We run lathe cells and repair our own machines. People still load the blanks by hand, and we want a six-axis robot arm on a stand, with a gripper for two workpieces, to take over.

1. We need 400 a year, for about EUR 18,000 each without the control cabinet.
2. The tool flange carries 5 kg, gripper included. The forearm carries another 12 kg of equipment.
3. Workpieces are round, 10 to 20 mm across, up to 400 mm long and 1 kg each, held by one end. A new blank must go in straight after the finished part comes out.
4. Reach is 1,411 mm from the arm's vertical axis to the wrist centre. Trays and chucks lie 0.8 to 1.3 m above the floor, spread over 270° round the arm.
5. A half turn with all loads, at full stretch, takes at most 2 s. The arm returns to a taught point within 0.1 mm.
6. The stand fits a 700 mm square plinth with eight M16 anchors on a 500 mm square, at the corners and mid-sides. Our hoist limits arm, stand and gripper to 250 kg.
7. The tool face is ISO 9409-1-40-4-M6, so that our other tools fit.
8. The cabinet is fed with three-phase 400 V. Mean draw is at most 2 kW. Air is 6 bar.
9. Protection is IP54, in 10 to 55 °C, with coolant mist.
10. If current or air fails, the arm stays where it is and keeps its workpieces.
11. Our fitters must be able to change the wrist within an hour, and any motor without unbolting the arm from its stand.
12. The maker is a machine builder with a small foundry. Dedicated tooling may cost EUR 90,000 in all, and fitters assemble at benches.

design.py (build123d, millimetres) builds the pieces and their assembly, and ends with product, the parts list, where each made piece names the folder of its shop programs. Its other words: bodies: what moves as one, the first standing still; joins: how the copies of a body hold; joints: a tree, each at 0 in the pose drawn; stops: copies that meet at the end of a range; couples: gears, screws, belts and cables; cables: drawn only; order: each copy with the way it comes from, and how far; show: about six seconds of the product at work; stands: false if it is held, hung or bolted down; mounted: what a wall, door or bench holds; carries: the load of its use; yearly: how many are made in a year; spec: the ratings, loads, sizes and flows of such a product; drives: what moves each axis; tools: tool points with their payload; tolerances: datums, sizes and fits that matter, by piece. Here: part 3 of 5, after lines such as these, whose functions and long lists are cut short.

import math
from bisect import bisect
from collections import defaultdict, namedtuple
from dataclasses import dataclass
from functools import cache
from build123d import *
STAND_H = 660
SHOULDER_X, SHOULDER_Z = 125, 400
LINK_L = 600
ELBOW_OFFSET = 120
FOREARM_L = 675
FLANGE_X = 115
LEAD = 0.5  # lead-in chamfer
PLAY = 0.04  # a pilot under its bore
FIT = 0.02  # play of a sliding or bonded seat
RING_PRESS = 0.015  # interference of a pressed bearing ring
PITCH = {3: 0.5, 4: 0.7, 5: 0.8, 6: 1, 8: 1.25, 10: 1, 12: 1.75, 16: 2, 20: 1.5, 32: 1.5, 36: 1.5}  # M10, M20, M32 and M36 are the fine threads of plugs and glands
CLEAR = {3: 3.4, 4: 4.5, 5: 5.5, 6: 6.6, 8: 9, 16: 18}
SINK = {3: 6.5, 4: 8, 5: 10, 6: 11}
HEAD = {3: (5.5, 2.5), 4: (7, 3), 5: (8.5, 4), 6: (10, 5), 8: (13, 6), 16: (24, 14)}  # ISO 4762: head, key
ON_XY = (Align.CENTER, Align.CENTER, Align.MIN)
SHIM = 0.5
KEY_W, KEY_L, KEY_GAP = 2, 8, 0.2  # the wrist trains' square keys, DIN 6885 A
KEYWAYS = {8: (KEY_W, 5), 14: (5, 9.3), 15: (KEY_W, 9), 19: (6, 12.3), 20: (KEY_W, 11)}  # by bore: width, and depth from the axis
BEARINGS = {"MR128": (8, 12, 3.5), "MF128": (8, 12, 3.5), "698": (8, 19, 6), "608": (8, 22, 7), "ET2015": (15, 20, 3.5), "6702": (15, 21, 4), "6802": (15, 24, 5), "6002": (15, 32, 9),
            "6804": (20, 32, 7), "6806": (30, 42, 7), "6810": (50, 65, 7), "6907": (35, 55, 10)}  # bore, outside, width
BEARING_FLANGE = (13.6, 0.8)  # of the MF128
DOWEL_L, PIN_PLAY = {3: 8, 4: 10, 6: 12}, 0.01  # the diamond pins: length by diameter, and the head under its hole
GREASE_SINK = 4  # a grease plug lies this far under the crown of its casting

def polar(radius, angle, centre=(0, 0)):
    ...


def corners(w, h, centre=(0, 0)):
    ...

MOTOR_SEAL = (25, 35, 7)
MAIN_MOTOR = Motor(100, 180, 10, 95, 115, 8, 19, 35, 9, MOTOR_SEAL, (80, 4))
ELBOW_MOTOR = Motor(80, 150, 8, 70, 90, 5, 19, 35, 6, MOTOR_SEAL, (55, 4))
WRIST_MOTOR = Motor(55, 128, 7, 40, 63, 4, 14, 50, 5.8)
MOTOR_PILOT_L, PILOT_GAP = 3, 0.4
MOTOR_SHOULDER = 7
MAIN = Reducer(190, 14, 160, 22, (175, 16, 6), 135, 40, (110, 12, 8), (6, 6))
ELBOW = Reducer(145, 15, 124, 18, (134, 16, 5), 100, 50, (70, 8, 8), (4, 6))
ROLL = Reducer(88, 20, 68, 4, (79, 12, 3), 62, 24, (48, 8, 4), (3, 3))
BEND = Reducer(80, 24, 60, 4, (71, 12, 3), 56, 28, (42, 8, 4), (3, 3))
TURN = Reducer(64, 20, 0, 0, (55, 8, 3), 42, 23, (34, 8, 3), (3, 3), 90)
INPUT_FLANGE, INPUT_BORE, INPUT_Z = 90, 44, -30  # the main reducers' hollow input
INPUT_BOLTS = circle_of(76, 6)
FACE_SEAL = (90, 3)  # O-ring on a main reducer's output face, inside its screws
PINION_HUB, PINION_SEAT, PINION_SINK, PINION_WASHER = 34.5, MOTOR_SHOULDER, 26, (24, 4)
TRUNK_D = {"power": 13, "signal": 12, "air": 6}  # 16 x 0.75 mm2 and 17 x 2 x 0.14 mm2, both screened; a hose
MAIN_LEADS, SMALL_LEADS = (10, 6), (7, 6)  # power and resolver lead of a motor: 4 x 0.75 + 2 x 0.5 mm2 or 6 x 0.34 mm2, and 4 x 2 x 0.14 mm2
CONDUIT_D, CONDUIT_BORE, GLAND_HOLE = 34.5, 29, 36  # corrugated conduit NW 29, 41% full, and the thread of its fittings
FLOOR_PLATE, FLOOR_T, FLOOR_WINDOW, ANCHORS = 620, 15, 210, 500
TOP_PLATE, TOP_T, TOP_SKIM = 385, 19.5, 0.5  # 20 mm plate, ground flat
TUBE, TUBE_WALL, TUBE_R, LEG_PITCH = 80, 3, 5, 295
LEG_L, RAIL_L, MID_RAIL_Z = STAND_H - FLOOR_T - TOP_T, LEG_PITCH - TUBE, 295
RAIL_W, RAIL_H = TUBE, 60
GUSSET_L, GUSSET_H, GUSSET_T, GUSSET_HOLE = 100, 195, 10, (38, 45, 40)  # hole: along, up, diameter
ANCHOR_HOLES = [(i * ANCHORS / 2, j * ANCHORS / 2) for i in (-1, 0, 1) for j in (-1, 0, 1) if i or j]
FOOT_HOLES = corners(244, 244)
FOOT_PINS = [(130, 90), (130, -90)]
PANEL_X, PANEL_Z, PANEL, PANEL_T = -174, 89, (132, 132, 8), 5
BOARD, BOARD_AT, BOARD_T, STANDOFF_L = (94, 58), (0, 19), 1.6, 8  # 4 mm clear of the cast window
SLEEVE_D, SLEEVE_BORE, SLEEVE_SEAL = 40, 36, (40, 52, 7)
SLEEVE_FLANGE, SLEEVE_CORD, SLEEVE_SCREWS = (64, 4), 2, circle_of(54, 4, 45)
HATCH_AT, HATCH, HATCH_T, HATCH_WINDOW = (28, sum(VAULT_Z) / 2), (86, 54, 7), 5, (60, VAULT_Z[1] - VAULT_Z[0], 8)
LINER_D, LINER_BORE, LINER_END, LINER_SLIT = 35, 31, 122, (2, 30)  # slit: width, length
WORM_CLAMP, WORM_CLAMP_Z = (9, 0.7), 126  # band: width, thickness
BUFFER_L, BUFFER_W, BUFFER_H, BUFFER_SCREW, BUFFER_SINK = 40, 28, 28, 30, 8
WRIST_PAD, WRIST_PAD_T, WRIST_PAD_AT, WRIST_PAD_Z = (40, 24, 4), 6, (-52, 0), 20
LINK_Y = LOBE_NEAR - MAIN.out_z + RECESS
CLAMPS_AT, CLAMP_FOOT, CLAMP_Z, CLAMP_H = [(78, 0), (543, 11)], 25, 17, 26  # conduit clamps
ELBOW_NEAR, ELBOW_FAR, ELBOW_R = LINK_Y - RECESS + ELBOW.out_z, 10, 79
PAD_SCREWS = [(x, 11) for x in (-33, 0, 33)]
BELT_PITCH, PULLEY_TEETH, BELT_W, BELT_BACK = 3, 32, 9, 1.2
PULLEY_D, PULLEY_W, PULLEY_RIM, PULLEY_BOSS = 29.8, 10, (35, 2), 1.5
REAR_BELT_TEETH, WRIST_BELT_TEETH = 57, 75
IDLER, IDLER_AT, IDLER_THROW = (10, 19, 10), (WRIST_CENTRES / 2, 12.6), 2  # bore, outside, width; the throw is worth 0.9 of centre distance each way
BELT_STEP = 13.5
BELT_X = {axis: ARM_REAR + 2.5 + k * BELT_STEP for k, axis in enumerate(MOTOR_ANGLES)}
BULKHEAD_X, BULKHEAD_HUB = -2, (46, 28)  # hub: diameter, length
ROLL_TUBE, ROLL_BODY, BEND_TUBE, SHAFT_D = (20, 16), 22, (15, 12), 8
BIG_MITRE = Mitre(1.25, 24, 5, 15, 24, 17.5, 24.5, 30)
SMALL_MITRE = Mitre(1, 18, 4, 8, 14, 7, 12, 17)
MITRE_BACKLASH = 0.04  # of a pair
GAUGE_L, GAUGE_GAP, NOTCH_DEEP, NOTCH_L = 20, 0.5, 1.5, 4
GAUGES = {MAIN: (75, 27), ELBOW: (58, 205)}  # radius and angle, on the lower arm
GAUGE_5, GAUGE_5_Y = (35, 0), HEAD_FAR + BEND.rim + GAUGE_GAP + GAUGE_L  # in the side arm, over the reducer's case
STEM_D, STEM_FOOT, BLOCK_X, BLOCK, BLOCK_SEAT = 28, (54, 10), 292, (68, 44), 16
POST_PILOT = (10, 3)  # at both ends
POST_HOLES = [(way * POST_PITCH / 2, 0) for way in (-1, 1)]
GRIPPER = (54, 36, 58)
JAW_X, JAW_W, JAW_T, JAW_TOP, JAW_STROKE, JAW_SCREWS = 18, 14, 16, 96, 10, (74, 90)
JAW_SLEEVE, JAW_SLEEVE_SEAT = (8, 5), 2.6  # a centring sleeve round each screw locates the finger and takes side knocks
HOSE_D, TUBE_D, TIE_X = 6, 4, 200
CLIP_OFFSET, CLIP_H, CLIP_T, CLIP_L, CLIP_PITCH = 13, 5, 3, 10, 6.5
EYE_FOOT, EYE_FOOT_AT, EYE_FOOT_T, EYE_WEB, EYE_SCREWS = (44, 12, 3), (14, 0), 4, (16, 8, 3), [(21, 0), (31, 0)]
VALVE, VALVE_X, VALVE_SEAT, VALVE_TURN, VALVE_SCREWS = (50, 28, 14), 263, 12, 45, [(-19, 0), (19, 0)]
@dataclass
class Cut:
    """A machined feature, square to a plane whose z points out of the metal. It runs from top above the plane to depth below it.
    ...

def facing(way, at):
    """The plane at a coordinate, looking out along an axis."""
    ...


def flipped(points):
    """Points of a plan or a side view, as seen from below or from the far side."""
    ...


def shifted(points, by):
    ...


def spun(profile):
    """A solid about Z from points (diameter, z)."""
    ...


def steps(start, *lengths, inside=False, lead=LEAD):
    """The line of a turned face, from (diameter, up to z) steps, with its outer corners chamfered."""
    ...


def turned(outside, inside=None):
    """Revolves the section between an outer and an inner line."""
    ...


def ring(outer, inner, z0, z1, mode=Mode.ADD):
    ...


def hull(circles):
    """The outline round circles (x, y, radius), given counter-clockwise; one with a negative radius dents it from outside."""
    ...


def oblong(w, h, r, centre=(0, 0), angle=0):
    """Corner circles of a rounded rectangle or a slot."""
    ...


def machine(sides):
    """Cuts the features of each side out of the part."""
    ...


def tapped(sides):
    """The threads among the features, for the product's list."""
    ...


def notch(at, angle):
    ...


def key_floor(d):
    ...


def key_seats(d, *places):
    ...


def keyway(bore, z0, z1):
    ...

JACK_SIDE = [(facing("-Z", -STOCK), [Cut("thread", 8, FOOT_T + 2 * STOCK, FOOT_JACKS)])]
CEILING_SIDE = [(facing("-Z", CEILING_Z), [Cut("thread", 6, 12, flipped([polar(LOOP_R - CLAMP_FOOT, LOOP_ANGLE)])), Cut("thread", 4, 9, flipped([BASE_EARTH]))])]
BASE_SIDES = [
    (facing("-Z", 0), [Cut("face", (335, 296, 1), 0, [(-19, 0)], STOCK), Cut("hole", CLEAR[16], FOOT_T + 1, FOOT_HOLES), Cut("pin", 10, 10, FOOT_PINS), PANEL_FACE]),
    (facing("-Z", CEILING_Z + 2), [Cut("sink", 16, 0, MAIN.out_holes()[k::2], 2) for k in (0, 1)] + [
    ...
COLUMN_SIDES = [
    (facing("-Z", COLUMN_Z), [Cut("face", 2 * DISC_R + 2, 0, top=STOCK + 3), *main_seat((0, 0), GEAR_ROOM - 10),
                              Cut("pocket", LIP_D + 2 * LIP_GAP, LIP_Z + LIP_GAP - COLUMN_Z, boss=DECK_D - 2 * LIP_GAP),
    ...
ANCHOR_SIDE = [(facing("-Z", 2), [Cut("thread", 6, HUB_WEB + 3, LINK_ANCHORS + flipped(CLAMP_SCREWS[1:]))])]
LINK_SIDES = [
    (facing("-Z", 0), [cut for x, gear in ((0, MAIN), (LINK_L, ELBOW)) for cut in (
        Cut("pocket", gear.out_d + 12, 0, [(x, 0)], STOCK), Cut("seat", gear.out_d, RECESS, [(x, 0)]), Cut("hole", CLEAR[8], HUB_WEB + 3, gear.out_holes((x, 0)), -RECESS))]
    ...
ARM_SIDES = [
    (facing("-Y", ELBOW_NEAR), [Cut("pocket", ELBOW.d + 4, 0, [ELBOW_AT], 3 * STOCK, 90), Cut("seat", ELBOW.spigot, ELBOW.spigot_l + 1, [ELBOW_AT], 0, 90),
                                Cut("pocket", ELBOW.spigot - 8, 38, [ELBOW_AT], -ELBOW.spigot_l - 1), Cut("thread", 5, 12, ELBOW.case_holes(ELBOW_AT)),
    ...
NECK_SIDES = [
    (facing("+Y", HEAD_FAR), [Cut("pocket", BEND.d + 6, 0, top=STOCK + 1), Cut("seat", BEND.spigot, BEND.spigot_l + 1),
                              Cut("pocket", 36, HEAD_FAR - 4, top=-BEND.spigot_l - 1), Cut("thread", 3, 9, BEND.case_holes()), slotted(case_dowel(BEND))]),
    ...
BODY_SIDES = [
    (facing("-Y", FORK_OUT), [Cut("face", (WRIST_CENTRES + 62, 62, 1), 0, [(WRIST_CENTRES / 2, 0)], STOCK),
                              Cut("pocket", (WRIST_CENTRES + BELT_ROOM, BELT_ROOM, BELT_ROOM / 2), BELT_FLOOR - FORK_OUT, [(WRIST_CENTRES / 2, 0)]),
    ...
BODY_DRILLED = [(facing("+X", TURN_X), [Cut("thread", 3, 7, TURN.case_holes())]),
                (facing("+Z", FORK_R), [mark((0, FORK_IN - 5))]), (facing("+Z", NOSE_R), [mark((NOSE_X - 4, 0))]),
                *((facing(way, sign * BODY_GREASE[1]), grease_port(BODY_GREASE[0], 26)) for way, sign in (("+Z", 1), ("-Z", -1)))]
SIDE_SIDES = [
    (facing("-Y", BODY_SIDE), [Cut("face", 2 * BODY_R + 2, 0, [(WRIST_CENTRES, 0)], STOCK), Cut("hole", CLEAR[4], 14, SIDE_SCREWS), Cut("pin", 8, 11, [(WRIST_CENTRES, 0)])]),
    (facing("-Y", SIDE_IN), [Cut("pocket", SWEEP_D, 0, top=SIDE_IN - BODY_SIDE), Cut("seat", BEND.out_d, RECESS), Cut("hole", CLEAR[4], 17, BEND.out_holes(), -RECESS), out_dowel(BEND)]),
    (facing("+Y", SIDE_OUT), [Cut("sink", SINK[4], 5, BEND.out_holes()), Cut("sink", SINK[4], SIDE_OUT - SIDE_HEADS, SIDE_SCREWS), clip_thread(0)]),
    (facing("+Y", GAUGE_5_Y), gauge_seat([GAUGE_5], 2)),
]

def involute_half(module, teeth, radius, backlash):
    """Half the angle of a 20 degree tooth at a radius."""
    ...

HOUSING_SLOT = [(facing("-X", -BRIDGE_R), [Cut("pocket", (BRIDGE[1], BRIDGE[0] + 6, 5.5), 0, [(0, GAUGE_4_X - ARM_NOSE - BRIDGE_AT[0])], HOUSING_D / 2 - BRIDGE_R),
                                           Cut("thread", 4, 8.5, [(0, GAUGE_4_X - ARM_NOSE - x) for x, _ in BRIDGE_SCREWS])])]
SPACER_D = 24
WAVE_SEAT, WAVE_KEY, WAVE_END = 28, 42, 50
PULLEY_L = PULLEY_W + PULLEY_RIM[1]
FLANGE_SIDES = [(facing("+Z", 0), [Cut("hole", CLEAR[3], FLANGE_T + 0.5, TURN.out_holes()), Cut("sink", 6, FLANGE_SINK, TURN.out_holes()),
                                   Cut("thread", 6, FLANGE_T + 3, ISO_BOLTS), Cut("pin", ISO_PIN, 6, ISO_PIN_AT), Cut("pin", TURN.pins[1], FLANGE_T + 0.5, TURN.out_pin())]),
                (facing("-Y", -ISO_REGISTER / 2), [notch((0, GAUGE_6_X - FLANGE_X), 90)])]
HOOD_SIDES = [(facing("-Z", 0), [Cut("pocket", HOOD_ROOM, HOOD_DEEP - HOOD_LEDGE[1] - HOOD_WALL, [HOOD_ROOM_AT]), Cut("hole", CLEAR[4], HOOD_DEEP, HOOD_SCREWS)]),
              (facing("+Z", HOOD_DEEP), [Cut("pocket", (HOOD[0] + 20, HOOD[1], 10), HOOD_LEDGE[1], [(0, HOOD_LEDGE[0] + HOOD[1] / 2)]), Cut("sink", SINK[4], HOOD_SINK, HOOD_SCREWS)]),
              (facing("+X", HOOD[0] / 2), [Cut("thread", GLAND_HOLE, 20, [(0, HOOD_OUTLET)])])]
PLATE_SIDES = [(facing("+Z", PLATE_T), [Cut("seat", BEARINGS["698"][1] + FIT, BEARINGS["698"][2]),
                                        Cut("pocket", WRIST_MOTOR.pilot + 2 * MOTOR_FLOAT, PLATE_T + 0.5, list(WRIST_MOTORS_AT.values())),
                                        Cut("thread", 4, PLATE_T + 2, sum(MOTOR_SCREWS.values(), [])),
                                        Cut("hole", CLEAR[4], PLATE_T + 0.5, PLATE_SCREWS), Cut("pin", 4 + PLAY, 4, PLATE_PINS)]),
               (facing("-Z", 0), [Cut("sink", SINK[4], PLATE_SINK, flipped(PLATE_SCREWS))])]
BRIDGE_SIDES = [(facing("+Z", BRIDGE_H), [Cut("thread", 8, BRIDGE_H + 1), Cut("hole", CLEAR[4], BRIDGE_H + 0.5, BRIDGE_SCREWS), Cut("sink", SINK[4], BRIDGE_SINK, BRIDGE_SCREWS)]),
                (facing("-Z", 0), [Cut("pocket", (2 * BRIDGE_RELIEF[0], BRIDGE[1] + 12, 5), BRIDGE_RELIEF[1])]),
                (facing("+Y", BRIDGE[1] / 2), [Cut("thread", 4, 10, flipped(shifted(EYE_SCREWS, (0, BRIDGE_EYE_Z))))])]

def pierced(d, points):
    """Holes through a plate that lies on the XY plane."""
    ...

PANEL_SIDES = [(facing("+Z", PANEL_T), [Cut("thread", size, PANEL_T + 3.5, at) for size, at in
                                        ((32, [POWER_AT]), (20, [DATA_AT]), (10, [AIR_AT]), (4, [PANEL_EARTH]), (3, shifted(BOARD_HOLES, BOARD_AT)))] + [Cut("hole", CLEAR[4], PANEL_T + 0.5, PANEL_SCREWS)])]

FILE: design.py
def make_floor_plate():
    with BuildPart() as plate:
        extrude(hull(oblong(FLOOR_PLATE, FLOOR_PLATE, 4)) - hull(oblong(FLOOR_WINDOW, FLOOR_WINDOW, 10)), FLOOR_T)
        pierced(CLEAR[16], ANCHOR_HOLES)
        pierced(16, corners(LEG_PITCH, LEG_PITCH))  # vents of the legs
    return plate.part


TOP_SIDES = [(facing("+Z", TOP_T), [Cut("thread", 16, TOP_T + 5, FOOT_HOLES), Cut("pin", 10, 11, FOOT_PINS), Cut("thread", 20, TOP_T + 4)])]  # M20: drain of the base


def make_top_plate():
    with BuildPart() as plate:
        extrude(hull(oblong(TOP_PLATE, TOP_PLATE, 4)), TOP_T)
        machine(TOP_SIDES)
    return plate.part


def make_gusset():
    with BuildPart() as gusset:
        with BuildSketch():
            Polygon((8, 0), (GUSSET_L, 0), (GUSSET_L, 8), (8, GUSSET_H), (0, GUSSET_H), (0, 8), align=None)
        extrude(amount=GUSSET_T)
        pierced(GUSSET_HOLE[2], [GUSSET_HOLE[:2]])
    return gusset.part


def box_tube(w, h, length):
    with BuildPart() as tube:
        with BuildSketch():
            RectangleRounded(w, h, TUBE_R)
            RectangleRounded(w - 2 * TUBE_WALL, h - 2 * TUBE_WALL, TUBE_R - TUBE_WALL, mode=Mode.SUBTRACT)
        extrude(amount=length)
    return tube.part


def make_leg():
    return box_tube(TUBE, TUBE, LEG_L)


RAIL_SIDES = [(facing("-Y", -RAIL_H / 2), [Cut("hole", 4, TUBE_WALL + 1, [(0, RAIL_L / 2)])])]  # vent


def make_rail():
    with BuildPart() as rail:
        add(box_tube(RAIL_W, RAIL_H, RAIL_L))
        machine(RAIL_SIDES)
    return rail.part


# ================================================================ bought pieces
GAP = 0.2  # between the parts of a bought unit, on diameter


def cap_screw(size, length):
    head, key = HEAD[size]
    with BuildPart() as screw:
        turned([(size - 0.7, -length), (size, 0.35 - length), (size, 0), (head, 0), (head, 0.9 * size), (0.9 * head, size)])
        with BuildSketch(Plane.XY.offset(size)):
            RegularPolygon(key / 2, 6, major_radius=False)
        extrude(amount=-0.55 * size, mode=Mode.SUBTRACT)
    return screw.part


def plain(*lengths, bore=0, start=0, lead=0.0):
    """A round piece of (diameter, up to z) steps: pin, washer, seal, plug, fitting."""
    with BuildPart() as piece:
        turned(steps(start, *lengths, lead=lead), [(bore, start), (bore, lengths[-1][1])])
    return piece.part


def o_ring(bore, cord):
    with BuildPart() as seal:
        Torus((bore + cord) / 2, cord / 2)
    return seal.part


def race_ring(size, outer, flange=False):
    bore, outside, width = size
    race = bore + max(0.32 * (outside - bore), 2.6) + GAP * outer
    balls = [(race, width / 2 - 0.3), (race + 0.6, width / 2), (race, width / 2 + 0.3)]
    way, seat = [(race, 0), *balls, (race, width)], [(outside if outer else bore, z) for z in (0, width)]
    with BuildPart() as half:
        turned(*((seat, way) if outer else (way, seat)))
        if flange:
            ring(BEARING_FLANGE[0], outside, 0, BEARING_FLANGE[1])
    return half.part


def bearing_ring(number, outer):
    return race_ring(BEARINGS[number], outer, outer and number == "MF128")


def rotor_line(m, grow=0.0):
    """Resolver rotor, brake disc, magnets and bearing journals on the motor's shaft."""
    s, back = m.square, -m.length
    sizes = [(m.shaft + 11, 0.86 * back), (m.shaft + 6, 0.76 * back), (0.62 * s, 0.72 * back), (m.shaft + 6, 0.56 * back), (0.52 * s, 0.17 * back), (m.shaft + 6, MOTOR_PILOT_L)]
    return steps(0.94 * back - grow, *[(d + 2 * grow, z + (grow if k % 2 == 0 or k == 5 else -grow)) for k, (d, z) in enumerate(sizes)], lead=0)


def motor_leads(m):
    """Where the power and the resolver lead leave an elbow or a wrist motor: on its +y side."""
    return [(0.2 * m.square, m.square / 2 + 0.14 * m.square, -f * m.length) for f in (0.72, 0.9)]


# The main motors have two receptacles on a boss at their rear
Plug = namedtuple("Plug", "thread d height tail x")
ANGLE_PLUGS = {"Motor plug": Plug(23, 27, 23, 48, -18), "Resolver plug": Plug(17, 21, 20, 36, 18)}
PLUG_THREAD, PLUG_BOSS, PLUG_Z = 9, (66, 54, 30), -162  # boss: width, height over the axis, length


def receptacle(p):
    return facing("+Y", PLUG_BOSS[1]).location * Pos(p.x, -PLUG_Z)


def stator(m):
    with BuildPart() as motor:
        extrude(hull(oblong(m.square, m.square, 0.11 * m.square)), -m.flange)
        with BuildSketch(Plane.XY.offset(-m.flange)) as shell:
            Rectangle(m.square - 1, m.square - 1)
            chamfer(shell.vertices(), 0.24 * m.square)
            with Locations(m.holes()):
                Circle(HEAD[m.screw][0] / 2 + 2, mode=Mode.SUBTRACT)
        extrude(amount=m.flange - m.length)
        ring(0.3 * m.square, 0, -m.length - 0.04 * m.square, -m.length)
        turned([(m.pilot - PLAY, 0), (m.pilot - PLAY, MOTOR_PILOT_L)])
        if m is MAIN_MOTOR:
            with Locations((0, 0, PLUG_Z)):
                Box(*PLUG_BOSS, align=(Align.CENTER, Align.MIN, Align.CENTER))
            for p in ANGLE_PLUGS.values():
                with Locations(receptacle(p)):
                    Cylinder(p.thread / 2, PLUG_THREAD, align=ON_XY)
        else:
            with Locations(motor_leads(m)):
                Box(0.2 * m.square, 0.2 * m.square, 0.12 * m.length, align=(Align.CENTER, Align.MAX, Align.CENTER))
        with Locations(m.holes()):
            Cylinder(m.hole / 2, 2 * m.flange, mode=Mode.SUBTRACT)
        if m.seal:
            ring(m.seal[1], 0, MOTOR_PILOT_L - m.seal[2], MOTOR_PILOT_L, Mode.SUBTRACT)
        room = rotor_line(m, GAP / 2)
        add(spun(room + [(0, room[-1][1]), (0, room[0][1])]), mode=Mode.SUBTRACT)
    return motor.part


SHAFT_END = [(facing("+Z", MAIN_MOTOR.shaft_l), [Cut("thread", 6, 16)])]
SHAFT_CLIP, SHAFT_CLIP_Z = (18, 13.4), MOTOR_SHOULDER + len(BELT_X) * BELT_STEP  # DIN 471: outside, groove


def rotor(m):
    with BuildPart() as shaft:
        turned(rotor_line(m)[:-1] + [(m.shaft + 6, MOTOR_SHOULDER), (m.shaft, MOTOR_SHOULDER), (m.shaft, m.shaft_l - LEAD), (m.shaft - 2 * LEAD, m.shaft_l)])
        width, depth = KEYWAYS[m.shaft]
        with Locations((0, 0, MOTOR_SHOULDER + 3)):
            Box(depth - 0.3, width, m.shaft_l - MOTOR_SHOULDER - 7, align=(Align.MIN, Align.CENTER, Align.MIN))
        if m is WRIST_MOTOR:
            ring(m.shaft, SHAFT_CLIP[1], SHAFT_CLIP_Z, SHAFT_CLIP_Z + 1.1, Mode.SUBTRACT)
        else:
            machine(SHAFT_END)
    return shaft.part


def output_side(r):
    return [(facing("+Z", r.out_z), [Cut("thread", r.out_bolts[2], {3: 6, 4: 9, 8: 14}[r.out_bolts[2]], r.out_holes())])]


def dowel_seat(plane, d, at):
    return [(plane, [Cut("sink", d, DOWEL_L[d] / 2, at)])]


SEAL_CORD, SEAL_Z = 2, -9  # the O-ring on a cycloidal reducer's spigot


def carrier_line(r, grow=0.0):
    """The carrier's outside, with the inner races of its two angular-contact bearings."""
    d = r.out_d - PLAY + grow
    return [(d, 1 - r.spigot_l), (d, -12), (d + 10, -7), (d + 10, -4), (d, -4), (d, r.out_z - 22), (d + 10, r.out_z - 22), (d + 10, r.out_z - 19), (d, r.out_z - 14), (d, r.out_z)]


def cycloid_case(r):
    with BuildPart() as case:
        turned(steps(-r.spigot_l, (r.spigot - PLAY, 0), (r.d, r.rim), (r.spigot - 2, r.out_z - 6), lead=1))
        ring(r.spigot, r.spigot - 3.2, SEAL_Z - 1.4, SEAL_Z + 1.4, Mode.SUBTRACT)
        room = [(d, z + GAP / 2 * way) for (d, z), way in zip(carrier_line(r, GAP), (-20, 0, 0, 1, 1, -1, -1, 0, 0, 0))]
        add(spun(room + [(0, room[-1][1]), (0, room[0][1])]), mode=Mode.SUBTRACT)
        with Locations(r.case_holes()):
            Cylinder(CLEAR[r.case_bolts[2]] / 2, r.rim, align=ON_XY, mode=Mode.SUBTRACT)
        machine([(facing("+Z", r.out_z - 6), [notch(polar(GAUGES[r][0], GAUGES[r][1] + 90), GAUGES[r][1] + 90)])])
        machine(dowel_seat(facing("-Z", 0), r.pins[0], flipped(r.case_pin())))
    return case.part


def crank_line(d, start, grow=0.0):
    """The input shaft inside the carrier, with the two eccentrics' bearings."""
    return steps(start, (d + grow, -3 - grow), (d + 18 + grow, 6 + grow), (d + grow, 8 - grow), (d + 18 + grow, 17 + grow), (d + grow, 28 + grow), lead=0)


def cycloid_carrier(r, shaft, bore):
    with BuildPart() as carrier:
        inside = crank_line(shaft, 1 - r.spigot_l, GAP)
        turned(carrier_line(r), inside + [(bore, inside[-1][1]), (bore, r.out_z)])
        machine(output_side(r) + dowel_seat(facing("+Z", r.out_z), r.pins[1], r.out_pin()))
    return carrier.part


INPUT_SIDE = [(facing("-Z", INPUT_Z), [Cut("thread", 5, 8.5, INPUT_BOLTS)])]
MAIN_SHAFT, ELBOW_SHAFT = 52, 34


def main_input():
    with BuildPart() as shaft:
        flange = [(INPUT_FLANGE - PLAY, INPUT_Z), (INPUT_FLANGE - PLAY, INPUT_Z + 8.5)]
        turned(flange + crank_line(MAIN_SHAFT, INPUT_Z + 8.5), [(INPUT_BORE, INPUT_Z), (INPUT_BORE, 28)])
        machine(INPUT_SIDE)
    return shaft.part


def elbow_input():
    with BuildPart() as shaft:
        start, end = ELBOW_NEAR - ELBOW_FAR + PINION_SEAT + 1, ELBOW_NEAR - ELBOW_FAR + ELBOW_MOTOR.shaft_l + 2
        turned(crank_line(ELBOW_SHAFT, start), [(ELBOW_MOTOR.shaft, start), (ELBOW_MOTOR.shaft, end), (0, end), (0, 28)])
        keyway(ELBOW_MOTOR.shaft, start, end)
    return shaft.part


CASE_GRIP = {ROLL: 17, BEND: 17, TURN: 14.5}  # under the heads of the case's screws


def cup_line(r, grow=0.0):
    """The flexspline's outside: cup, the inner race of the crossed roller bearing, and the output flange."""
    d = r.out_d - PLAY + grow
    return [(d, -r.spigot_l), (d, r.rim - 10), (d + 6, r.rim - 7), (d, r.rim - 4), (d, r.out_z)]


def wave_case(r):
    with BuildPart() as case:
        spigot = [(r.spigot - PLAY, 0)] * bool(r.spigot)
        turned(steps(-r.spigot_l, *spigot, (r.d - PLAY, r.rim)), cup_line(r, GAP)[:-1] + [(r.out_d - PLAY + GAP, r.rim)])
        machine([(facing("+Z", r.rim), [Cut("sink", CLEAR[3], r.rim, r.case_holes()), Cut("sink", 6, r.rim - CASE_GRIP[r], r.case_holes())])])
        machine(dowel_seat(facing("-Z", 0), r.pins[0], flipped(r.case_pin())))
        if r is BEND:
            machine([(facing("+Z", r.rim), [notch(GAUGE_5, 0)])])
        if r is ROLL:
            machine([(facing("-X", -r.d / 2), [notch((0, r.rim / 2), 90)])])
    return case.part


def wave_cup(r, bore=0):
    with BuildPart() as cup:
        turned(cup_line(r), [(r.out_d - 2, -r.spigot_l), (r.out_d - 2, r.out_z - 13), (bore, r.out_z - 13), (bore, r.out_z)])
        ring(r.out_d - 1, r.out_d - 5, -r.spigot_l, 1 - r.spigot_l)
        machine(output_side(r) + dowel_seat(facing("+Z", r.out_z), r.pins[1], r.out_pin()))
    return cup.part


def cam_line(r, hub):
    """The wave generator's cam and its bearing, inside the cup."""
    d, low, high = r.out_d - 2 - GAP, 1.1 - r.spigot_l, r.out_z - 13.1
    return [(hub, low), (d, low), (d, high), (hub, high)]


WAVE_HUB = 30


def hollow_generator():
    with BuildPart() as cam:
        _, seat, width = BEARINGS["6802"]
        low = -ROLL.spigot_l
        turned([(WAVE_HUB, low), *cam_line(ROLL, WAVE_HUB), (WAVE_HUB, WAVE_END)], steps(low, (seat - RING_PRESS, low + width), (21, WAVE_SEAT), (ROLL_TUBE[0], WAVE_END), inside=True, lead=0))
        keyway(ROLL_TUBE[0], WAVE_SEAT, WAVE_END)
    return cam.part


def shaft_generator(r, gear, apex):
    """A wave generator whose shaft takes a mitre gear; the gear's apex lies that far behind the mounting face."""
    with BuildPart() as cam:
        turned([(gear.bore - FIT, gear.shaft_from - apex), (gear.bore - FIT, gear.back - apex), (gear.bore + 5, gear.back - apex), *cam_line(r, gear.bore + 5)[:-1]])
        machine(key_seats(gear.bore, gear.key - apex))
    return cam.part


def mitre_gear(g):
    """The apex is the origin."""
    r = g.module * g.teeth / 2
    cone, s = r * math.sqrt(2), math.sqrt(0.5)
    toe = 1 - g.face / cone
    with BuildPart() as gear:
        root = (2 * (r - 1.25 * g.module * s), r + 1.25 * g.module * s)
        turned([(root[0] * toe, root[1] * toe), root, (g.hub, root[1] + (root[0] - g.hub) / 2), (g.hub, g.back - SHIM)],
               [(g.bore, root[1] * toe), (g.bore, g.back - SHIM)])
        flank = [polar(cone + h * g.module, involute_half(g.module, g.teeth / s, cone + h * g.module, MITRE_BACKLASH / 2)) for h in (-1.5, -0.5, 0.2, 0.95)]
        heel = [Vector(r + (u - cone) * s, v, r - (u - cone) * s) for u, v in flank + flipped(flank[::-1])]
        tooth = Solid.make_loft([Wire.make_polygon([p * f for p in heel]) for f in (0.995, toe + 0.005)], ruled=True)
        add([Rot(Z=360 * k / g.teeth) * tooth for k in range(g.teeth)])
        keyway(g.bore, 0, g.back)
    return gear.part


# boss: diameter and length before the teeth; hub: the same beyond the flange; bearing: the one that is pressed into its face
Pulley = namedtuple("Pulley", "bore grams boss hub bearing", defaults=(None, None, None))
PULLEYS = {"Pulley": Pulley(SHAFT_D, 61, boss=(14, PULLEY_BOSS)), "Motor pulley": Pulley(WRIST_MOTOR.shaft, 52, hub=(SPACER_D, PULLEY_BOSS)), "Bend pulley": Pulley(BEND_TUBE[0], 48),
           "Roll pulley": Pulley(ROLL_TUBE[0], 38, hub=(23.5, BULKHEAD_X + 1 - BELT_X["A4"] - PULLEY_L), bearing="6702")}
GROOVE_D, GROOVE_DEEP = 2, 1.2


def pulley(p):
    with BuildPart() as wheel:
        start, boss = (-p.boss[1], [(p.boss[0], 0)]) if p.boss else (0, [])
        hub = [(p.hub[0], PULLEY_L + p.hub[1])] if p.hub else []
        seat = [(BEARINGS[p.bearing][1] - RING_PRESS, BEARINGS[p.bearing][2])] if p.bearing else []
        outside = steps(start, *boss, (PULLEY_D, PULLEY_W), (PULLEY_RIM[0], PULLEY_L), *hub, lead=0.25)
        turned(outside, steps(start, *seat, (p.bore, outside[-1][1]), inside=True, lead=0.25))
        with BuildSketch():
            with PolarLocations(PULLEY_D / 2 - GROOVE_DEEP + GROOVE_D, PULLEY_TEETH, 180 / PULLEY_TEETH):
                SlotOverall(2 * GROOVE_D, GROOVE_D)
        extrude(amount=PULLEY_W, mode=Mode.SUBTRACT)
        keyway(p.bore, start, outside[-1][1])
    return wheel.part


def belt(centres, idlers=()):
    with BuildPart() as band:
        outer, inner = (hull([(0, 0, PULLEY_D / 2 + t), (centres, 0, PULLEY_D / 2 + t), *((*at, t - BELT_BACK - IDLER[1] / 2) for at in idlers)]) for t in (BELT_BACK, 0))
        extrude(outer - inner, BELT_W)
    return band.part


GUIDE, GUIDE_Z, SLIDER = (76, 28, 14), GRIPPER[2] - 4, (58, 10, 10)
GRIPPER_SIDE = [(facing("-Z", 0), [Cut("sink", *POST_PILOT, POST_HOLES), Cut("thread", 5, 14, POST_HOLES, -POST_PILOT[1])])]
JAW_HOLES = [(0, z) for z in JAW_SCREWS]
JAW_SIDE = [(facing("+X", JAW_X), [Cut("sink", JAW_SLEEVE[0], JAW_SLEEVE[1] / 2, JAW_HOLES), Cut("thread", 5, JAW_W, JAW_HOLES, -JAW_SLEEVE[1] / 2)])]
PORTS = [(-GRIPPER[0] / 2 - 8, 0, z) for z in (14, 27, 40)]  # air to open, the jaw sensors' socket, air to shut


def gripper_body():
    with BuildPart() as body:
        extrude(hull(oblong(*GRIPPER[:2], 4)), GRIPPER[2])
        with Locations((0, 0, GUIDE_Z - 2)):
            Box(*GUIDE, align=ON_XY)
        with Locations([Pos(*p) * Rot(Y=90) for p in PORTS]):
            Cylinder(5, 9, align=ON_XY)
        with Locations((0, 0, GUIDE_Z)):
            Box(SLIDER[0] + JAW_STROKE, 2 * SLIDER[1] + 1.1, SLIDER[2] + 0.1, align=ON_XY, mode=Mode.SUBTRACT)
        with Locations([(way * (JAW_X + (JAW_STROKE - JAW_W) / 2), 0, GUIDE_Z) for way in (-1, 1)]):
            Box(JAW_W + JAW_STROKE, JAW_T + 0.1, GUIDE[2], align=ON_XY, mode=Mode.SUBTRACT)
        with Locations(corners(24, GRIPPER[1])):  # grooves of the jaw sensors
            Box(4, 6, GRIPPER[2] - 10, align=ON_XY, mode=Mode.SUBTRACT)
        machine(GRIPPER_SIDE)
    return body.part


def gripper_jaw():
    with BuildPart() as jaw:
        with Locations((-JAW_STROKE / 2, (SLIDER[1] + 1) / 2, GUIDE_Z + 0.05)):  # the two racks run side by side
            Box(*SLIDER, align=ON_XY)
        foot = GUIDE_Z + SLIDER[2] + 0.5
        with Locations((JAW_X - JAW_W / 2, 0, foot)):
            Box(JAW_W, JAW_T, JAW_TOP - foot, align=ON_XY)
            with Locations((0, 0.5)):
                Box(JAW_W, JAW_T / 2 - 0.5, 2, align=(Align.CENTER, Align.MIN, Align.CENTER))
        machine(JAW_SIDE)
    return jaw.part


# The distributor has x along the forearm, y downward and z out from its pad
DISTRIBUTOR, DISTRIBUTOR_DROP, DISTRIBUTOR_FOOT = (90, 80, 52), 39, (18, 5)  # drop: under the pad's middle; foot: width, thickness
LEAD_SOCKET, LEAD_PLUG, SOCKET_PITCH = (12, 9), (16, 45), 28  # M12x1 to IEC 61076-2, with 12 mm between two plugs
SOCKET_Z = [(DISTRIBUTOR[2] + way * SOCKET_PITCH) / 2 for way in (-1, 1)]
BOX_SOCKETS = {axis: [Plane((-DISTRIBUTOR[0] / 2, row * SOCKET_PITCH, z), z_dir=(-1, 0, 0)).location for z in SOCKET_Z] for row, axis in enumerate(("A4", "A6", "A5"), -1)}  # power, resolver
BOX_SOCKETS["A3"] = [Plane((x, DISTRIBUTOR[1] / 2, SOCKET_Z[0]), z_dir=(0, 1, 0)).location for x in (0, SOCKET_PITCH)]
TOOL_SOCKET, TOOL_AIR = (Plane((x, DISTRIBUTOR[1] / 2, SOCKET_Z[1]), z_dir=(0, 1, 0)).location for x in (-34, -12))
AIR_FITTING, TRUNK_GLAND = (12, 16), (22, 20)
BOX_INLETS = {"power": ((33, 12), TRUNK_GLAND), "signal": ((7, 12), TRUNK_GLAND), "air": ((20, -6), AIR_FITTING)}  # on its back, facing the conduit's end
BOX_SCREWS = flipped(shifted(PAD_SCREWS, (0, DISTRIBUTOR_DROP)))


def distributor():
    with BuildPart() as box:
        width, thickness = DISTRIBUTOR_FOOT
        extrude(hull(oblong(DISTRIBUTOR[0], DISTRIBUTOR[1] + width, 3, (0, -width / 2))), thickness)
        extrude(hull(oblong(*DISTRIBUTOR[:2], 3)), DISTRIBUTOR[2])
        with Locations(TOOL_SOCKET, *sum(BOX_SOCKETS.values(), [])):
            Cylinder(LEAD_SOCKET[0] / 2, LEAD_SOCKET[1], align=ON_XY)
        for place, (d, length) in [(TOOL_AIR, AIR_FITTING), *((Pos(*at) * Rot(X=180), size) for at, size in BOX_INLETS.values())]:
            with Locations(place):
                Cylinder(d / 2, length, align=ON_XY)
        pierced(CLEAR[5], BOX_SCREWS)
    return box.part


def lead_plug():
    d, length = LEAD_PLUG
    with BuildPart() as plug_:
        turned(steps(0, (d, 14), (d - 2, 34), (d - 5, length)))
        ring(LEAD_SOCKET[0], 0, 0, LEAD_SOCKET[1] + 1, Mode.SUBTRACT)
    return plug_.part


def angle_plug(p):
    """Its coupling nut stands on z, and its lead leaves along x."""
    with BuildPart() as plug_:
        turned(steps(0, (p.d, PLUG_THREAD + 3), (p.d - 2, p.height + p.d / 2), lead=1))
        with Locations(Pos(0, 0, p.height) * Rot(Y=90)):
            turned(steps(0, (p.d - 6, p.tail), lead=1))
        ring(p.thread, 0, 0, PLUG_THREAD + 1, Mode.SUBTRACT)
    return plug_.part


VALVE_FITTING = 8  # across and long
VALVE_INLETS = [(-VALVE[0] / 2 - VALVE_FITTING, y, VALVE[2] / 2) for y in (-6, 6)]
VALVE_OUTLETS = [[(x, y, VALVE[2] + VALVE_FITTING) for x in (10, 0, -10)] for y in (-7, 7)]  # for each gripper's PORTS


def valve_block():
    with BuildPart() as valves:
        extrude(hull(oblong(*VALVE[:2], 2)), VALVE[2])
        with Locations([Pos(p) * Rot(Y=90) for p in VALVE_INLETS] + [Pos(p) * Rot(X=180) for p in sum(VALVE_OUTLETS, [])]):
            Cylinder(VALVE_FITTING / 2, VALVE_FITTING, align=ON_XY)
        pierced(CLEAR[4], VALVE_SCREWS)
    return valves.part


STANDOFF_SIDE = [(facing("+Z", STANDOFF_L), [Cut("thread", 3, 5.5)])]


def standoff():
    with BuildPart() as post:
        with BuildSketch():
            RegularPolygon(2.75, 6, major_radius=False)
        extrude(amount=STANDOFF_L)
        ring(3, 0, -PANEL_T + 0.5, 0)
        machine(STANDOFF_SIDE)
    return post.part


FITTING = ((GLAND_HOLE, 0), (44, 6), (41, 22))
ELBOW_BEND = 48


def conduit_elbow():
    with BuildPart() as elbow:
        turned(steps(-7, *FITTING[:2], lead=0), [(CONDUIT_BORE, -7), (CONDUIT_BORE, 6)])
        with BuildSketch(Plane.XY.offset(6)):
            Circle(FITTING[2][0] / 2 - 1)
            Circle(CONDUIT_BORE / 2, mode=Mode.SUBTRACT)
        revolve(axis=Axis((ELBOW_BEND, 0, 6), (0, 1, 0)), revolution_arc=45)
    return elbow.part


def conduit_fitting():
    """The insert seals round each of the three lines that leave the conduit"""
    with BuildPart() as fitting:
        turned(steps(-7, *FITTING))
        ring(CONDUIT_BORE, 0, 5, FITTING[2][1], Mode.SUBTRACT)
        for line, way in TRUNK_LINES.items():
            at = (HOLDER_PLACE.inverse() * Pos(way[-1][1])).position
            pierced(TRUNK_D[line], [(at.X, at.Y)])
    return fitting.part


CLAMP_T = 6


def conduit_clamp():
    with BuildPart() as clamp:
        with BuildSketch(Plane.YZ):
            Rectangle(CONDUIT_D + 4, CLAMP_H, align=(Align.CENTER, Align.MIN))
            with Locations((0, CLAMP_H)):
                Circle(CONDUIT_D / 2 + 2)
                Circle(CONDUIT_D / 2, mode=Mode.SUBTRACT)
        extrude(amount=5, both=True)
        extrude(hull([(0, 0, 5), (0, -CLAMP_FOOT, 5)]), CLAMP_T)
        pierced(CLEAR[6], [(0, -CLAMP_FOOT)])
    return clamp.part


GLAND_LEADS = {1: ((-6, -3), (-5, 8)), 2: ((6, -3), (5, 8))}  # by motor: its power and its resolver lead
GLAND_L = 16


def lead_gland():
    with BuildPart() as gland:
        turned(steps(-HATCH_T, (GLAND_HOLE, 0), (42, 5), (39, GLAND_L)))
        for places in GLAND_LEADS.values():
            for d, at in zip(MAIN_LEADS, places):
                pierced(d, [at])
    return gland.part


def worm_clamp():
    width, band = WORM_CLAMP
    with BuildPart() as clamp:
        ring(LINER_D + 2 * band, LINER_D, 0, width)
        with Locations((0, (LINER_D + width + band) / 2, width / 2)):
            Cylinder(width / 2, 22, rotation=(0, 90, 0))
    return clamp.part


LUG_END = (13, 0, 2.5)


def earth_lug():
    with BuildPart() as lug:
        extrude(hull([(0, 0, 4.5), (8, 0, 2)]), 1)
        extrude(Plane.YZ.offset(6) * Pos(0, LUG_END[2]) * Face(Wire.make_circle(2.2)), LUG_END[0] - 6)
        pierced(4.3, [(0, 0)])
    return lug.part


HOSES_AT = [polar((STEM_D + HOSE_D) / 2, a) for a in (-VALVE_TURN - 11, -VALVE_TURN + 11)]


def hose_tie():
    with BuildPart() as tie:
        outer, inner = (hull([(0, 0, (STEM_D - PLAY) / 2 + t), *((*p, HOSE_D / 2 + t) for p in HOSES_AT)]) for t in (1, 0))
        extrude(outer - inner, 2.5, both=True)
    return tie.part


CLIP_HOSES = [(CLIP_OFFSET + way * CLIP_PITCH / 2, CLIP_H) for way in (-1, 1)]


def hose_clip():
    with BuildPart() as clip:
        with BuildSketch(Plane.YZ):
            with Locations((CLIP_OFFSET, CLIP_H)):
                SlotCenterToCenter(CLIP_PITCH, 2 * CLIP_H)
            with Locations((-5, 0)):
                Rectangle(CLIP_OFFSET + 5, CLIP_T, align=Align.MIN)
            with Locations(CLIP_HOSES):
                Circle(HOSE_D / 2, mode=Mode.SUBTRACT)
        extrude(amount=CLIP_L / 2, both=True)
        pierced(CLEAR[4], [(0, 0)])
    return clip.part


def diamond_pin(d):
    """A round shank, and a head that is relieved along x and bears on two lands."""
    length = DOWEL_L[d]
    with BuildPart() as pin:
        turned(steps(0, (d, length / 2), (d - PIN_PLAY, length), lead=0.3))
        with BuildSketch(Plane.XY.offset(length / 2)):
            Circle(d)
            Polygon((d / 3, 0), (0, 0.7 * d), (-d / 3, 0), (0, -0.7 * d), mode=Mode.SUBTRACT)
        extrude(amount=length / 2, mode=Mode.SUBTRACT)
    return pin.part


def parallel_key():
    with BuildPart() as key:
        extrude(hull(oblong(KEY_W, KEY_L, KEY_W / 2)), KEY_W)
    return key.part


def stop_buffer():
    with BuildPart() as block:
        extrude(hull(oblong(BUFFER_L, BUFFER_W, 2, (BUFFER_L / 2, 0))), BUFFER_H)
        machine([(facing("+Z", BUFFER_H), [Cut("sink", CLEAR[6], BUFFER_H, [(BUFFER_SCREW, 0)]), Cut("sink", SINK[6], BUFFER_SINK, [(BUFFER_SCREW, 0)])])])
    return block.part


def wrist_buffer():
    with BuildPart() as pad:
        extrude(hull(oblong(*WRIST_PAD)), WRIST_PAD_T)
    return pad.part


def gauge_cartridge():
    with BuildPart() as gauge:
        turned([(0.4, -GAUGE_L), (2, 1.5 - GAUGE_L), (2, 4 - GAUGE_L), *steps(4 - GAUGE_L, (8, 0), (10, 6))])
    return gauge.part


def circlip(outside, inside, thickness=1):
    with BuildPart() as clip:
        ring(outside, inside, 0, thickness)
        with Locations((outside / 2, 0)):
            Box(10, 5, 4, mode=Mode.SUBTRACT)
    return clip.part


def screw_plug(start, *lengths):
    with BuildPart() as screw:
        turned(steps(start, *lengths))
        with BuildSketch(Plane.XY.offset(lengths[-1][1])):
            RegularPolygon(lengths[0][0] / 4, 6, major_radius=False)
        extrude(amount=-lengths[0][0] / 2, mode=Mode.SUBTRACT)
    return screw.part


# ================================================================ parts list
ORANGE, BLACK, GREY, PALE = "#f07000 paint", "#1e1e20 paint", "#4c4c4e paint", "#c4c4dc paint"
AMBER = "#e87a10 plastic"
# The foundry solution-treats and ages the castings to T6 before they are machined; that has no step of its own
CAST, LIGHT, MILD, GEAR_STEEL = "aluminium A356", "aluminium 6061-T6", "mild steel S235", "case-hardening steel 16MnCr5"
PIECES = {}


def made(name, material, finish, sides=()):
    PIECES[name] = {"folder": name.lower().replace(" ", "_"), "material": material, "finish": finish, "threads": tapped(sides)}


def bought(name, what, finish=None, grams=None, **more):
    PIECES[name] = {"bought": what, **({"finish": finish, "grams": grams} if finish else {}), **more}


def plug_thread(male, d, length, place=Pos()):
    return {"male": male, "d": d, "pitch": 1, "from": tuple(place.position), "to": tuple((place * Pos(0, 0, length)).position)}


def stud(size, length):
    return [{"male": True, "d": size, "pitch": PITCH[size], "from": [0, 0, 0], "to": [0, 0, -length]}]


for name in ("Floor plate", "Leg", "Rail", "Gusset"):
    made(name, MILD, PALE)
made("Top plate", MILD, "#ea7272 paint", TOP_SIDES)
made("Base", CAST, BLACK, JACK_SIDE + BASE_SIDES + CEILING_SIDE)

for name, sides in (("Column", COLUMN_SIDES), ("Lower arm", ANCHOR_SIDE + LINK_SIDES), ("Forearm housing", ARM_SIDES), ("Wrist neck", NECK_SIDES), ("Tilting body", BODY_SIDES + BODY_DRILLED),
                    ("Side arm", SIDE_SIDES)):
    made(name, CAST, ORANGE, sides)
made("Wrist housing", LIGHT, ORANGE, HOUSING_SLOT)
for name in ("Belt cover", "Belt lid", "Hatch cover", "Conduit holder"):
    made(name, LIGHT, ORANGE)
made("Motor plate", LIGHT, GREY, PLATE_SIDES)
made("Cable hood", LIGHT, GREY, HOOD_SIDES)
made("Connector plate", LIGHT, BLACK, PANEL_SIDES)
for name in ("Connector gasket", "Cover gasket", "Hood gasket", "Lid gasket", "Hatch gasket"):
    made(name, "rubber NBR", "black rubber")
made("Resolver board", "FR4", "green plastic")
for name in ("Centre gear", "Long pinion", "Short pinion", "Cable sleeve"):
    made(name, GEAR_STEEL, "steel")
made("Roll tube", "structural steel S355", "steel")
for name in ("Bend tube", "Centre shaft", "Roll stub", "Bend stub", "Centre stub", "Cross shaft", "Idler eccentric"):
    made(name, "steel C45", "steel")
made("Swing buffer", "TPU", AMBER)
for name in ("Harness guide", "Hose eye"):
    made(name, "PA12", "black plastic")
made("Gauge bridge", LIGHT, ORANGE, BRIDGE_SIDES)
made("Tool flange", "alloy steel 42CrMo4", "blackened steel", FLANGE_SIDES)
for name in ("Pulley spacer", "Tool stem", "Gripper block", "Gripper post"):
    made(name, LIGHT, "aluminium")
made("Finger", "wear steel 450 HB", "zinc steel")

for name, m, what, grams in (("Main", MAIN_MOTOR, "1500 W, 4.8 N m, 3000 rpm rated and 5000 at most, 400 V 3.5 A, with resolver, winding thermistor and 24 V brake 8 N m", (4900, 1800)),
                             ("Elbow", ELBOW_MOTOR, "750 W, 2.4 N m, 3000 rpm rated and 5000 at most, 400 V 1.9 A, with resolver, winding thermistor and 24 V brake 3.2 N m", (2500, 1000)),
                             ("Wrist", WRIST_MOTOR, "300 W, 0.64 N m, 4500 rpm rated and 6500 at most, 400 V 0.9 A, with resolver, winding thermistor and 24 V brake 1.3 N m, keyed shaft 14 x 50", (1150, 400))):
    bought(f"{name} motor stator", f"AC servo motor {what}", GREY, grams[0],
           threads=[plug_thread(True, p.thread, PLUG_THREAD, receptacle(p)) for p in ANGLE_PLUGS.values() if m is MAIN_MOTOR])
    bought(f"{name} motor rotor", f"AC servo motor {what}", "steel", grams[1], threads=[] if m is WRIST_MOTOR else tapped(SHAFT_END))
for name, r, what, grams, threads in (
        ("Main", MAIN, "hollow cycloidal reducer 35:1, 412 N m, with angular-contact main bearings and lip seal", (3500, 6300, 900), INPUT_SIDE),
        ("Elbow", ELBOW, "cycloidal reducer 80:1, 167 N m, with angular-contact main bearings and lip seal", (1900, 3000, 600), ()),
        ("Roll", ROLL, "hollow strain wave reducer size 20, 80:1, with crossed roller bearing and lip seal", (560, 380, 380), ()),
        ("Bend", BEND, "flat strain wave reducer size 20, 80:1, with input shaft, crossed roller bearing and lip seal", (450, 260, 190), ()),
        ("Turn", TURN, "flat strain wave reducer size 17, 50:1, with input shaft, crossed roller bearing and lip seal", (250, 140, 80), ())):
    bought(f"{name} reducer case", what, GREY, grams[0], material="steel")
    bought(f"{name} reducer output", what, "blackened steel", grams[1], material="steel", threads=tapped(output_side(r)))
    bought(f"{name} reducer input", what, "steel", grams[2], material="steel", threads=tapped(threads))
for number, (bore, outside, width) in BEARINGS.items():
    for part in ("inner", "outer"):
        PIECES[f"Bearing {number} {part} ring"] = {"bought": f"sealed ball bearing {number}-2RS, {bore} x {outside} x {width}", "finish": "steel", "material": "steel"}
for name, g, grams in (("Large", BIG_MITRE, 40), ("Small", SMALL_MITRE, 10)):
    bought(f"{name} mitre gear", f"hardened Zerol mitre bevel gear, ground and paired for {MITRE_BACKLASH} backlash, module {g.module}, {g.teeth} teeth, bore {g.bore} with keyway", "steel", grams, material="steel")
for name, p in PULLEYS.items():
    bought(name, f"toothed pulley HTD {PULLEY_TEETH}-3M-{BELT_W:02}, one flange, bore {p.bore} H7 with keyway", "blackened steel", p.grams, material="steel")
for part in ("hub", "rim"):
    bought(f"Idler roller {part}", "smooth idler roller: sealed double-row ball bearing 10 x 19 x 10", "steel", 5, material="steel")
for name, teeth in (("Motor belt", REAR_BELT_TEETH), ("Wrist belt", WRIST_BELT_TEETH)):
    bought(name, f"toothed belt HTD {teeth * BELT_PITCH}-3M-{BELT_W}, 3 mm pitch", "black rubber", 5, material="rubber CR")
O_RINGS = {"Main reducer O-ring": (MAIN.spigot - 4, SEAL_CORD), "Elbow reducer O-ring": (ELBOW.spigot - 4, SEAL_CORD), "Face O-ring": FACE_SEAL,
           "Main motor O-ring": MAIN_MOTOR.o_ring, "Elbow motor O-ring": ELBOW_MOTOR.o_ring, "Sleeve O-ring": (SLEEVE_D, SLEEVE_CORD)}
for name, (bore, cord) in O_RINGS.items():
    bought(name, f"ORING {bore:g}x{cord:g}")
bought("Sleeve seal", "radial shaft seal DIN 3760 A 40 x 52 x 7", "black rubber", 12, material="rubber NBR")
bought("Motor shaft seal", "radial shaft seal DIN 3760 A 25 x 35 x 7", "black rubber", 7, material="rubber FKM")
bought("Tube seal", "radial shaft seal DIN 3760 A 15 x 26 x 7", "black rubber", 4, material="rubber FKM")
bought("Cross shaft seal", "radial shaft seal A 12 x 22 x 4", "black rubber", 2, material="rubber FKM")
bought("End cap", "sealing end cap VK 32 x 7", "black rubber", 8, material="rubber NBR")
bought("Circlip", "circlip DIN 472 22 x 1", "blackened steel", 1, material="spring steel", flexible=True)
bought("Shaft circlip", "circlip DIN 471 14 x 1", "blackened steel", 0.6, material="spring steel", flexible=True)
bought("Tube circlip", "circlip DIN 471 15 x 1", "blackened steel", 0.7, material="spring steel", flexible=True)
bought("Neck circlip", "circlip DIN 472 32 x 1.2", "blackened steel", 2, material="spring steel", flexible=True)
bought("Oil plug", "magnetic screw plug DIN 908 M10x1 with bonded seal", "zinc steel", 9, material="steel", threads=stud(10, 8))
bought("Drain plug", "magnetic taper screw plug DIN 906 M10x1", "zinc steel", 4, material="steel", threads=stud(10, 8))
bought("Grease plug", "taper screw plug M6 with hexagon socket", "zinc steel", 1, material="steel", threads=stud(6, 6))
bought("Blanking plug", "taper screw plug M8 with hexagon socket", "zinc steel", 2, material="steel", threads=stud(8, 8))
bought("Breather plug", "drain and breather plug M20, IP66", "black plastic", 8, threads=stud(20, 10))
bought("Stop pin", "hardened dowel pin ISO 8734 20 x 70", "steel", 172, material="bearing steel 100Cr6")
bought("Stop buffer", "buffer block 40 x 28 x 28, polyurethane 95 Shore A, with steel sleeve for M6", AMBER, 45, material="TPU")
bought("Wrist buffer", "buffer pad 40 x 24 x 6, polyurethane 90 Shore A", AMBER, 7, material="TPU")
bought("Key", "parallel key DIN 6885 A 2 x 2 x 8", "steel", 0.25, material="steel")
for d, length in DOWEL_L.items():
    bought(f"Diamond pin {d}", f"hardened diamond locating pin {d} x {length}", "steel", round(d * d * length / 200, 1), material="steel")
bought("Motor washer", "hardened thick washer 4.3 x 9 x 2", "blackened steel", 0.8, material="steel")
bought("Pinion washer", "hardened shaft end washer 6.4 x 24 x 4", "blackened steel", 13, material="steel")
bought("Foot washer", "ISO7089 M16")
bought("Snap ring", "round wire snap ring DIN 7993 A8", "blackened steel", 0.1, material="spring steel", flexible=True)
bought("Shim", "shim ring 8 x 10 x 0.5", "steel", 0.1, material="steel")
bought("Large shim", "shim ring 15 x 20 x 0.5", "steel", 0.5, material="steel")
bought("Spacer ring", "spacer ring 15 x 17 x 1.5", "steel", 0.6, material="steel")
bought("Bearing spacer", "spacer ring 20 x 23 x 7", "steel", 5, material="steel")
bought("Lead gland", "split cable gland M36 with strain relief for two 10 mm and two 6 mm leads", "black plastic", 40, threads=stud(GLAND_HOLE, HATCH_T))
bought("Harness clamp", "worm drive clamp DIN 3017 25-40 x 9", "stainless steel", 16, material="stainless steel 304")
bought("Earth lug", "serrated ring terminal M4 for 2.5 mm2", "brass", 1.5, material="brass")
bought("Hose tie", "cable tie 5 mm, polyamide", "white plastic", 1, flexible=True)
bought("Hose clip", "polyamide clip for two 6 mm hoses", "black plastic", 2)
bought("Standoff", "hexagon standoff M3 x 8, male and female", "brass", 2, material="brass", threads=stud(3, PANEL_T - 0.5) + tapped(STANDOFF_SIDE))
bought("Motor connector", "keyed panel socket M32 with plug, 23 poles, 500 V 13 A", "black plastic", 220, threads=stud(32, 16))
bought("Data connector", "keyed panel socket M20 with plug, 17 poles, 24 V 3 A", "black plastic", 70, threads=stud(20, 16))
bought("Air inlet", "bulkhead push-in fitting M10x1 for 6 mm hose, 10 bar", "black plastic", 20, threads=stud(10, 16))
bought("Conduit elbow", "swivel conduit elbow 45 degrees, NW 29, M36, with strain relief", GREY, 70, threads=stud(GLAND_HOLE, 7))
bought("Conduit fitting", "straight conduit fitting NW 29, M36, with strain relief and a split three-hole sealing insert, IP67", GREY, 45, threads=stud(GLAND_HOLE, 7))
bought("Conduit clamp", "hinged polyamide conduit clamp, NW 29", "black plastic", 12)
bought("Gauge cartridge", "zeroing gauge cartridge M8 with sprung pin and cap", "zinc steel", 10, material="steel", threads=stud(8, GAUGE_L - 4))
bought("Distributor", "distributor box 90 x 80 x 52, IP67, with two M20 glands, an air bulkhead and nine keyed M12 sockets: four for 630 V 8 A, five for signals", "black plastic", 480,
       threads=[plug_thread(True, *LEAD_SOCKET, place) for place in (TOOL_SOCKET, *sum(BOX_SOCKETS.values(), []))])
for name, what in (("Power plug", "M-coded, five poles and earth, 630 V 8 A"), ("Signal plug", "A-coded, eight poles, screened, 30 V 2 A")):
    bought(name, f"cable plug M12x1, {what}", "black plastic", 20, threads=[plug_thread(False, *LEAD_SOCKET)])
for (name, p), what, grams in zip(ANGLE_PLUGS.items(), ("five poles and earth, 630 V 28 A", "nine poles, 60 V 3 A"), (110, 50)):
    bought(name, f"keyed angle plug M{p.thread}x1, screened, {what}", "black plastic", grams, threads=[plug_thread(False, p.thread, PLUG_THREAD)])
bought("Valve block", "two 5/2 solenoid valves 24 V 1 W, spring return to jaws shut, on a manifold with a non-return valve and sensor sockets", "black plastic", 90)
GRIPPER_NAME = "pneumatic parallel gripper cylinder, rack synchronised, 32 mm bore, 6 bar, 20 mm stroke, with a closing spring of 280 N on a 20 mm bar and 320 N at full opening, roller guides for 60 N m a jaw and two jaw sensors"
bought("Gripper body", GRIPPER_NAME, "#10e010 paint", 400, material="aluminium", threads=tapped(GRIPPER_SIDE))
bought("Gripper jaw", GRIPPER_NAME, "steel", 95, material="steel", threads=tapped(JAW_SIDE))
bought("Centring sleeve", "hardened centring sleeve 8 h6 x 5.5 x 5", "steel", 1, material="steel")

# ================================================================ places, joins and order of assembly
# "glue" is retaining compound in a round seat (on the keyed hubs a grade that a puller breaks), and the wrist buffers' adhesive
# "press" on a dowel is the light fit of m6 in H7, and the mating piece shuts it in; the seals are drawn without their oversize
# Liquid sealant closes the metal joints of wrist, motor plate and foot, and the threads that go through the connector plate
# The pedestal is painted after welding; harness, oil and grease go in before the covers close, and have no steps here
PLACES, BODIES, JOINS, ORDER = defaultdict(list), defaultdict(list), [], []
UP, DOWN, AHEAD, BEHIND, FAR, NEAR = (0, 0, 1), (0, 0, -1), (1, 0, 0), (-1, 0, 0), (0, 1, 0), (0, -1, 0)
OVER = Rot(X=180)


def fit(piece, body, *places):
    """Places copies of a piece on a body, and gives their names."""
    names = [f"{piece}-{len(PLACES[piece]) + k + 1}" for k in range(len(places))]
    PLACES[piece] += places
    BODIES[body] += names
    return names


def put(names, way=None, travel=60, join=None):
    """A step of the order; join: (kind, copies) for what holds the new copies."""
    if join:
        JOINS.extend([a, b, join[0]] for a in names[:1] for b in join[1])
    return {"put": names, **({"from": way, "travel": travel} if way else {})}


def group(name, *steps_):
    """A unit that is built on the bench."""
    ORDER.append({"group": name, "steps": list(steps_)})
    return ["@" + name]


def on(way, at, point=(0, 0)):
    return facing(way, at).location * Pos(*point)


def frame(origin, z, x):
    return Plane(origin, x, z).location


def out_of(place, sign=1):
    return [round(sign * v, 6) for v in place.z_axis.direction]


def screws(size, length, body, place, z, points, locked=False):
    """The step that drives cap screws along -z of a place, their heads at z."""
    name = f"Screw M{size}x{length}" + ", thread lock" * locked
    bought(name, f"ISO4762 M{size}x{length}")
    return put(fit(name, body, *(place * Pos(*p, z) for p in points)), out_of(place), length + 2)


def dowels(d, length, body, place, z, points, into):
    name = f"Dowel {d}x{length}"
    bought(name, f"ISO2338 {d}x{length}")
    names = fit(name, body, *(place * Pos(*p, z) for p in points))
    JOINS.extend([n, *into, "press"] for n in names)
    return put(names, out_of(place), length)


def bearing(number, place, inner, outer, way, travel=40, shaft=(), bore=(), on_shaft="press", in_bore="press"):
    """The step that fits a bearing between two bodies, pressed or bonded on a shaft or in a bore."""
    rings = fit(f"Bearing {number} inner ring", inner, place) + fit(f"Bearing {number} outer ring", outer, place)
    JOINS.extend([ring_, seat, how] for ring_, seats, how in zip(rings, (shaft, bore), (on_shaft, in_bore)) for seat in seats)
    return put(rings, way, travel)


def key_in(body, place, z, shaft, way):
    """The step that lays a key into its seat at +x of a place, from the end that the hub comes from."""
    at = place * on("+X", key_floor(shaft), (0, z))
    return {"put": fit("Key", body, at), "path": [[KEY_W * v for v in out_of(at)], [60 * v for v in way]]}


def snap_ring(body, place, z, shaft):
    return put(fit("Snap ring", body, place * Pos(0, 0, z)), join=("snap", shaft)) | {"in_place": "opened"}


def mitre_on(gear, body, place, shaft):
    """Shim, key and gear; the hub is bonded as well, so that the key has no play to hammer in."""
    piece, shim = ("Large mitre gear", "Large shim") if gear is BIG_MITRE else ("Small mitre gear", "Shim")
    way = out_of(place, -1)
    return [put(fit(shim, body, place * Pos(0, 0, gear.back - SHIM)), way, 30), key_in(body, place, gear.key, gear.bore, way), put(fit(piece, body, place), way, 30, ("glue", shaft))]


def hose_clip_on(body, place):
    return [put(fit("Hose clip", body, place), out_of(place), 40), screws(4, 10, body, place, CLIP_T, [(0, 0)])]


def hose_eye_on(body, place):
    return [put(fit("Hose eye", body, place), out_of(place), 60), screws(4, 12, body, place, EYE_FOOT_T, EYE_SCREWS)]


def grease_plugs(body, at, height):
    return [put(fit("Grease plug", body, WRIST * on(side, way[2] * (height - GREASE_SINK), flipped([at])[0] if way is DOWN else at)), way, 30) for side, way in (("+Z", UP), ("-Z", DOWN))]


def plugged(piece, body, place):
    return put(fit(piece, body, place), out_of(place), 12)


def earth(place):
    return [put(fit("Earth lug", "base", place), out_of(place), 10), screws(4, 6, "base", place, 1, [(0, 0)])]


def clocking_pin(d, body, place, points, into):
    """The step that presses a diamond pin into a face, relieved toward the pilot, so that it sets the angle alone."""
    (x, y), = points
    at = place * Pos(x, y, -DOWEL_L[d] / 2) * Rot(Z=math.degrees(math.atan2(y, x)))
    return put(fit(f"Diamond pin {d}", body, at), out_of(place), DOWEL_L[d], ("press", into))


def reducer(kind, place, case, output, shaft, turn=0):
    """A reducer, and the pins in its case and its output."""
    r = {"Main": MAIN, "Elbow": ELBOW, "Roll": ROLL, "Bend": BEND, "Turn": TURN}[kind]
    fixed, moving = fit(f"{kind} reducer case", case, place), fit(f"{kind} reducer output", output, place)
    return [put(fixed + moving + fit(f"{kind} reducer input", shaft, place * Rot(Z=turn))),
            clocking_pin(r.pins[0], case, place * OVER, flipped(r.case_pin()), fixed), clocking_pin(r.pins[1], output, place * Pos(0, 0, r.out_z), r.out_pin(), moving)]


def motor(kind, place, body, shaft_place, shaft):
    """A motor, and the shaft seal of one that stands in oil."""
    case = fit(f"{kind} motor stator", body, place)
    seal = [] if kind == "Wrist" else [put(fit("Motor shaft seal", body, place * Pos(0, 0, MOTOR_PILOT_L - MOTOR_SEAL[2])), out_of(place), join=("press", case))]
    return [put(case + fit(f"{kind} motor rotor", shaft, shaft_place)), *seal]


ROBOT = Pos(0, 0, STAND_H)
LINK = ROBOT * frame((SHOULDER_X, LINK_Y, SHOULDER_Z), NEAR, UP)
ARM = ROBOT * Pos(SHOULDER_X, 0, SHOULDER_Z + LINK_L + ELBOW_OFFSET)
WRIST = ARM * Pos(FOREARM_L, 0, 0)
SHAFTS = ARM * frame((0, 0, 0), AHEAD, UP)
TOOL = WRIST * frame((FLANGE_X, 0, 0), AHEAD, UP)

# ---------------------------------------------------------------- pedestal (MAG fillet welds)
floor = fit("Floor plate", "base", Pos())
legs = fit("Leg", "base", *(Pos(*p, FLOOR_T) for p in corners(LEG_PITCH, LEG_PITCH)))
ORDER += [put(floor), *(put([leg], UP, join=("weld", floor)) for leg in legs)]
for k, leg in enumerate(legs):
    for turn, side in ((90 * k, 1), (90 * k + 90, -1)):
        place = Rot(Z=turn) * frame(((LEG_PITCH + TUBE) / 2, (side * LEG_PITCH + GUSSET_T) / 2, FLOOR_T), NEAR, AHEAD)
        ORDER.append(put(fit("Gusset", "base", place), UP, join=("weld", floor + [leg])))
TOP_RAIL_Z = STAND_H - TOP_T - RAIL_H / 2
for k, z in ((1, MID_RAIL_Z), (3, MID_RAIL_Z), *((k, TOP_RAIL_Z) for k in range(4))):
    place = Rot(Z=90 * k) * frame((-RAIL_L / 2, LEG_PITCH / 2, z), AHEAD, FAR)
    ORDER.append(put(fit("Rail", "base", place), UP, 400, ("weld", [legs[k], legs[(k + 1) % 4]])))
ORDER.append(put(fit("Rail", "base", frame((-RAIL_L / 2, 0, MID_RAIL_Z), AHEAD, FAR)), UP, 400, ("weld", ["Rail-1", "Rail-2"])))
top = fit("Top plate", "base", Pos(0, 0, STAND_H - TOP_T))
ORDER += [put(top, UP, join=("weld", legs)), dowels(10, 20, "base", ROBOT, -11, FOOT_PINS, top),
          {"put": fit("Breather plug", "base", ROBOT * on("-Z", -TOP_T)), "path": [(0, 0, -2 * RAIL_H), (0, -FLOOR_PLATE, 0)]}]
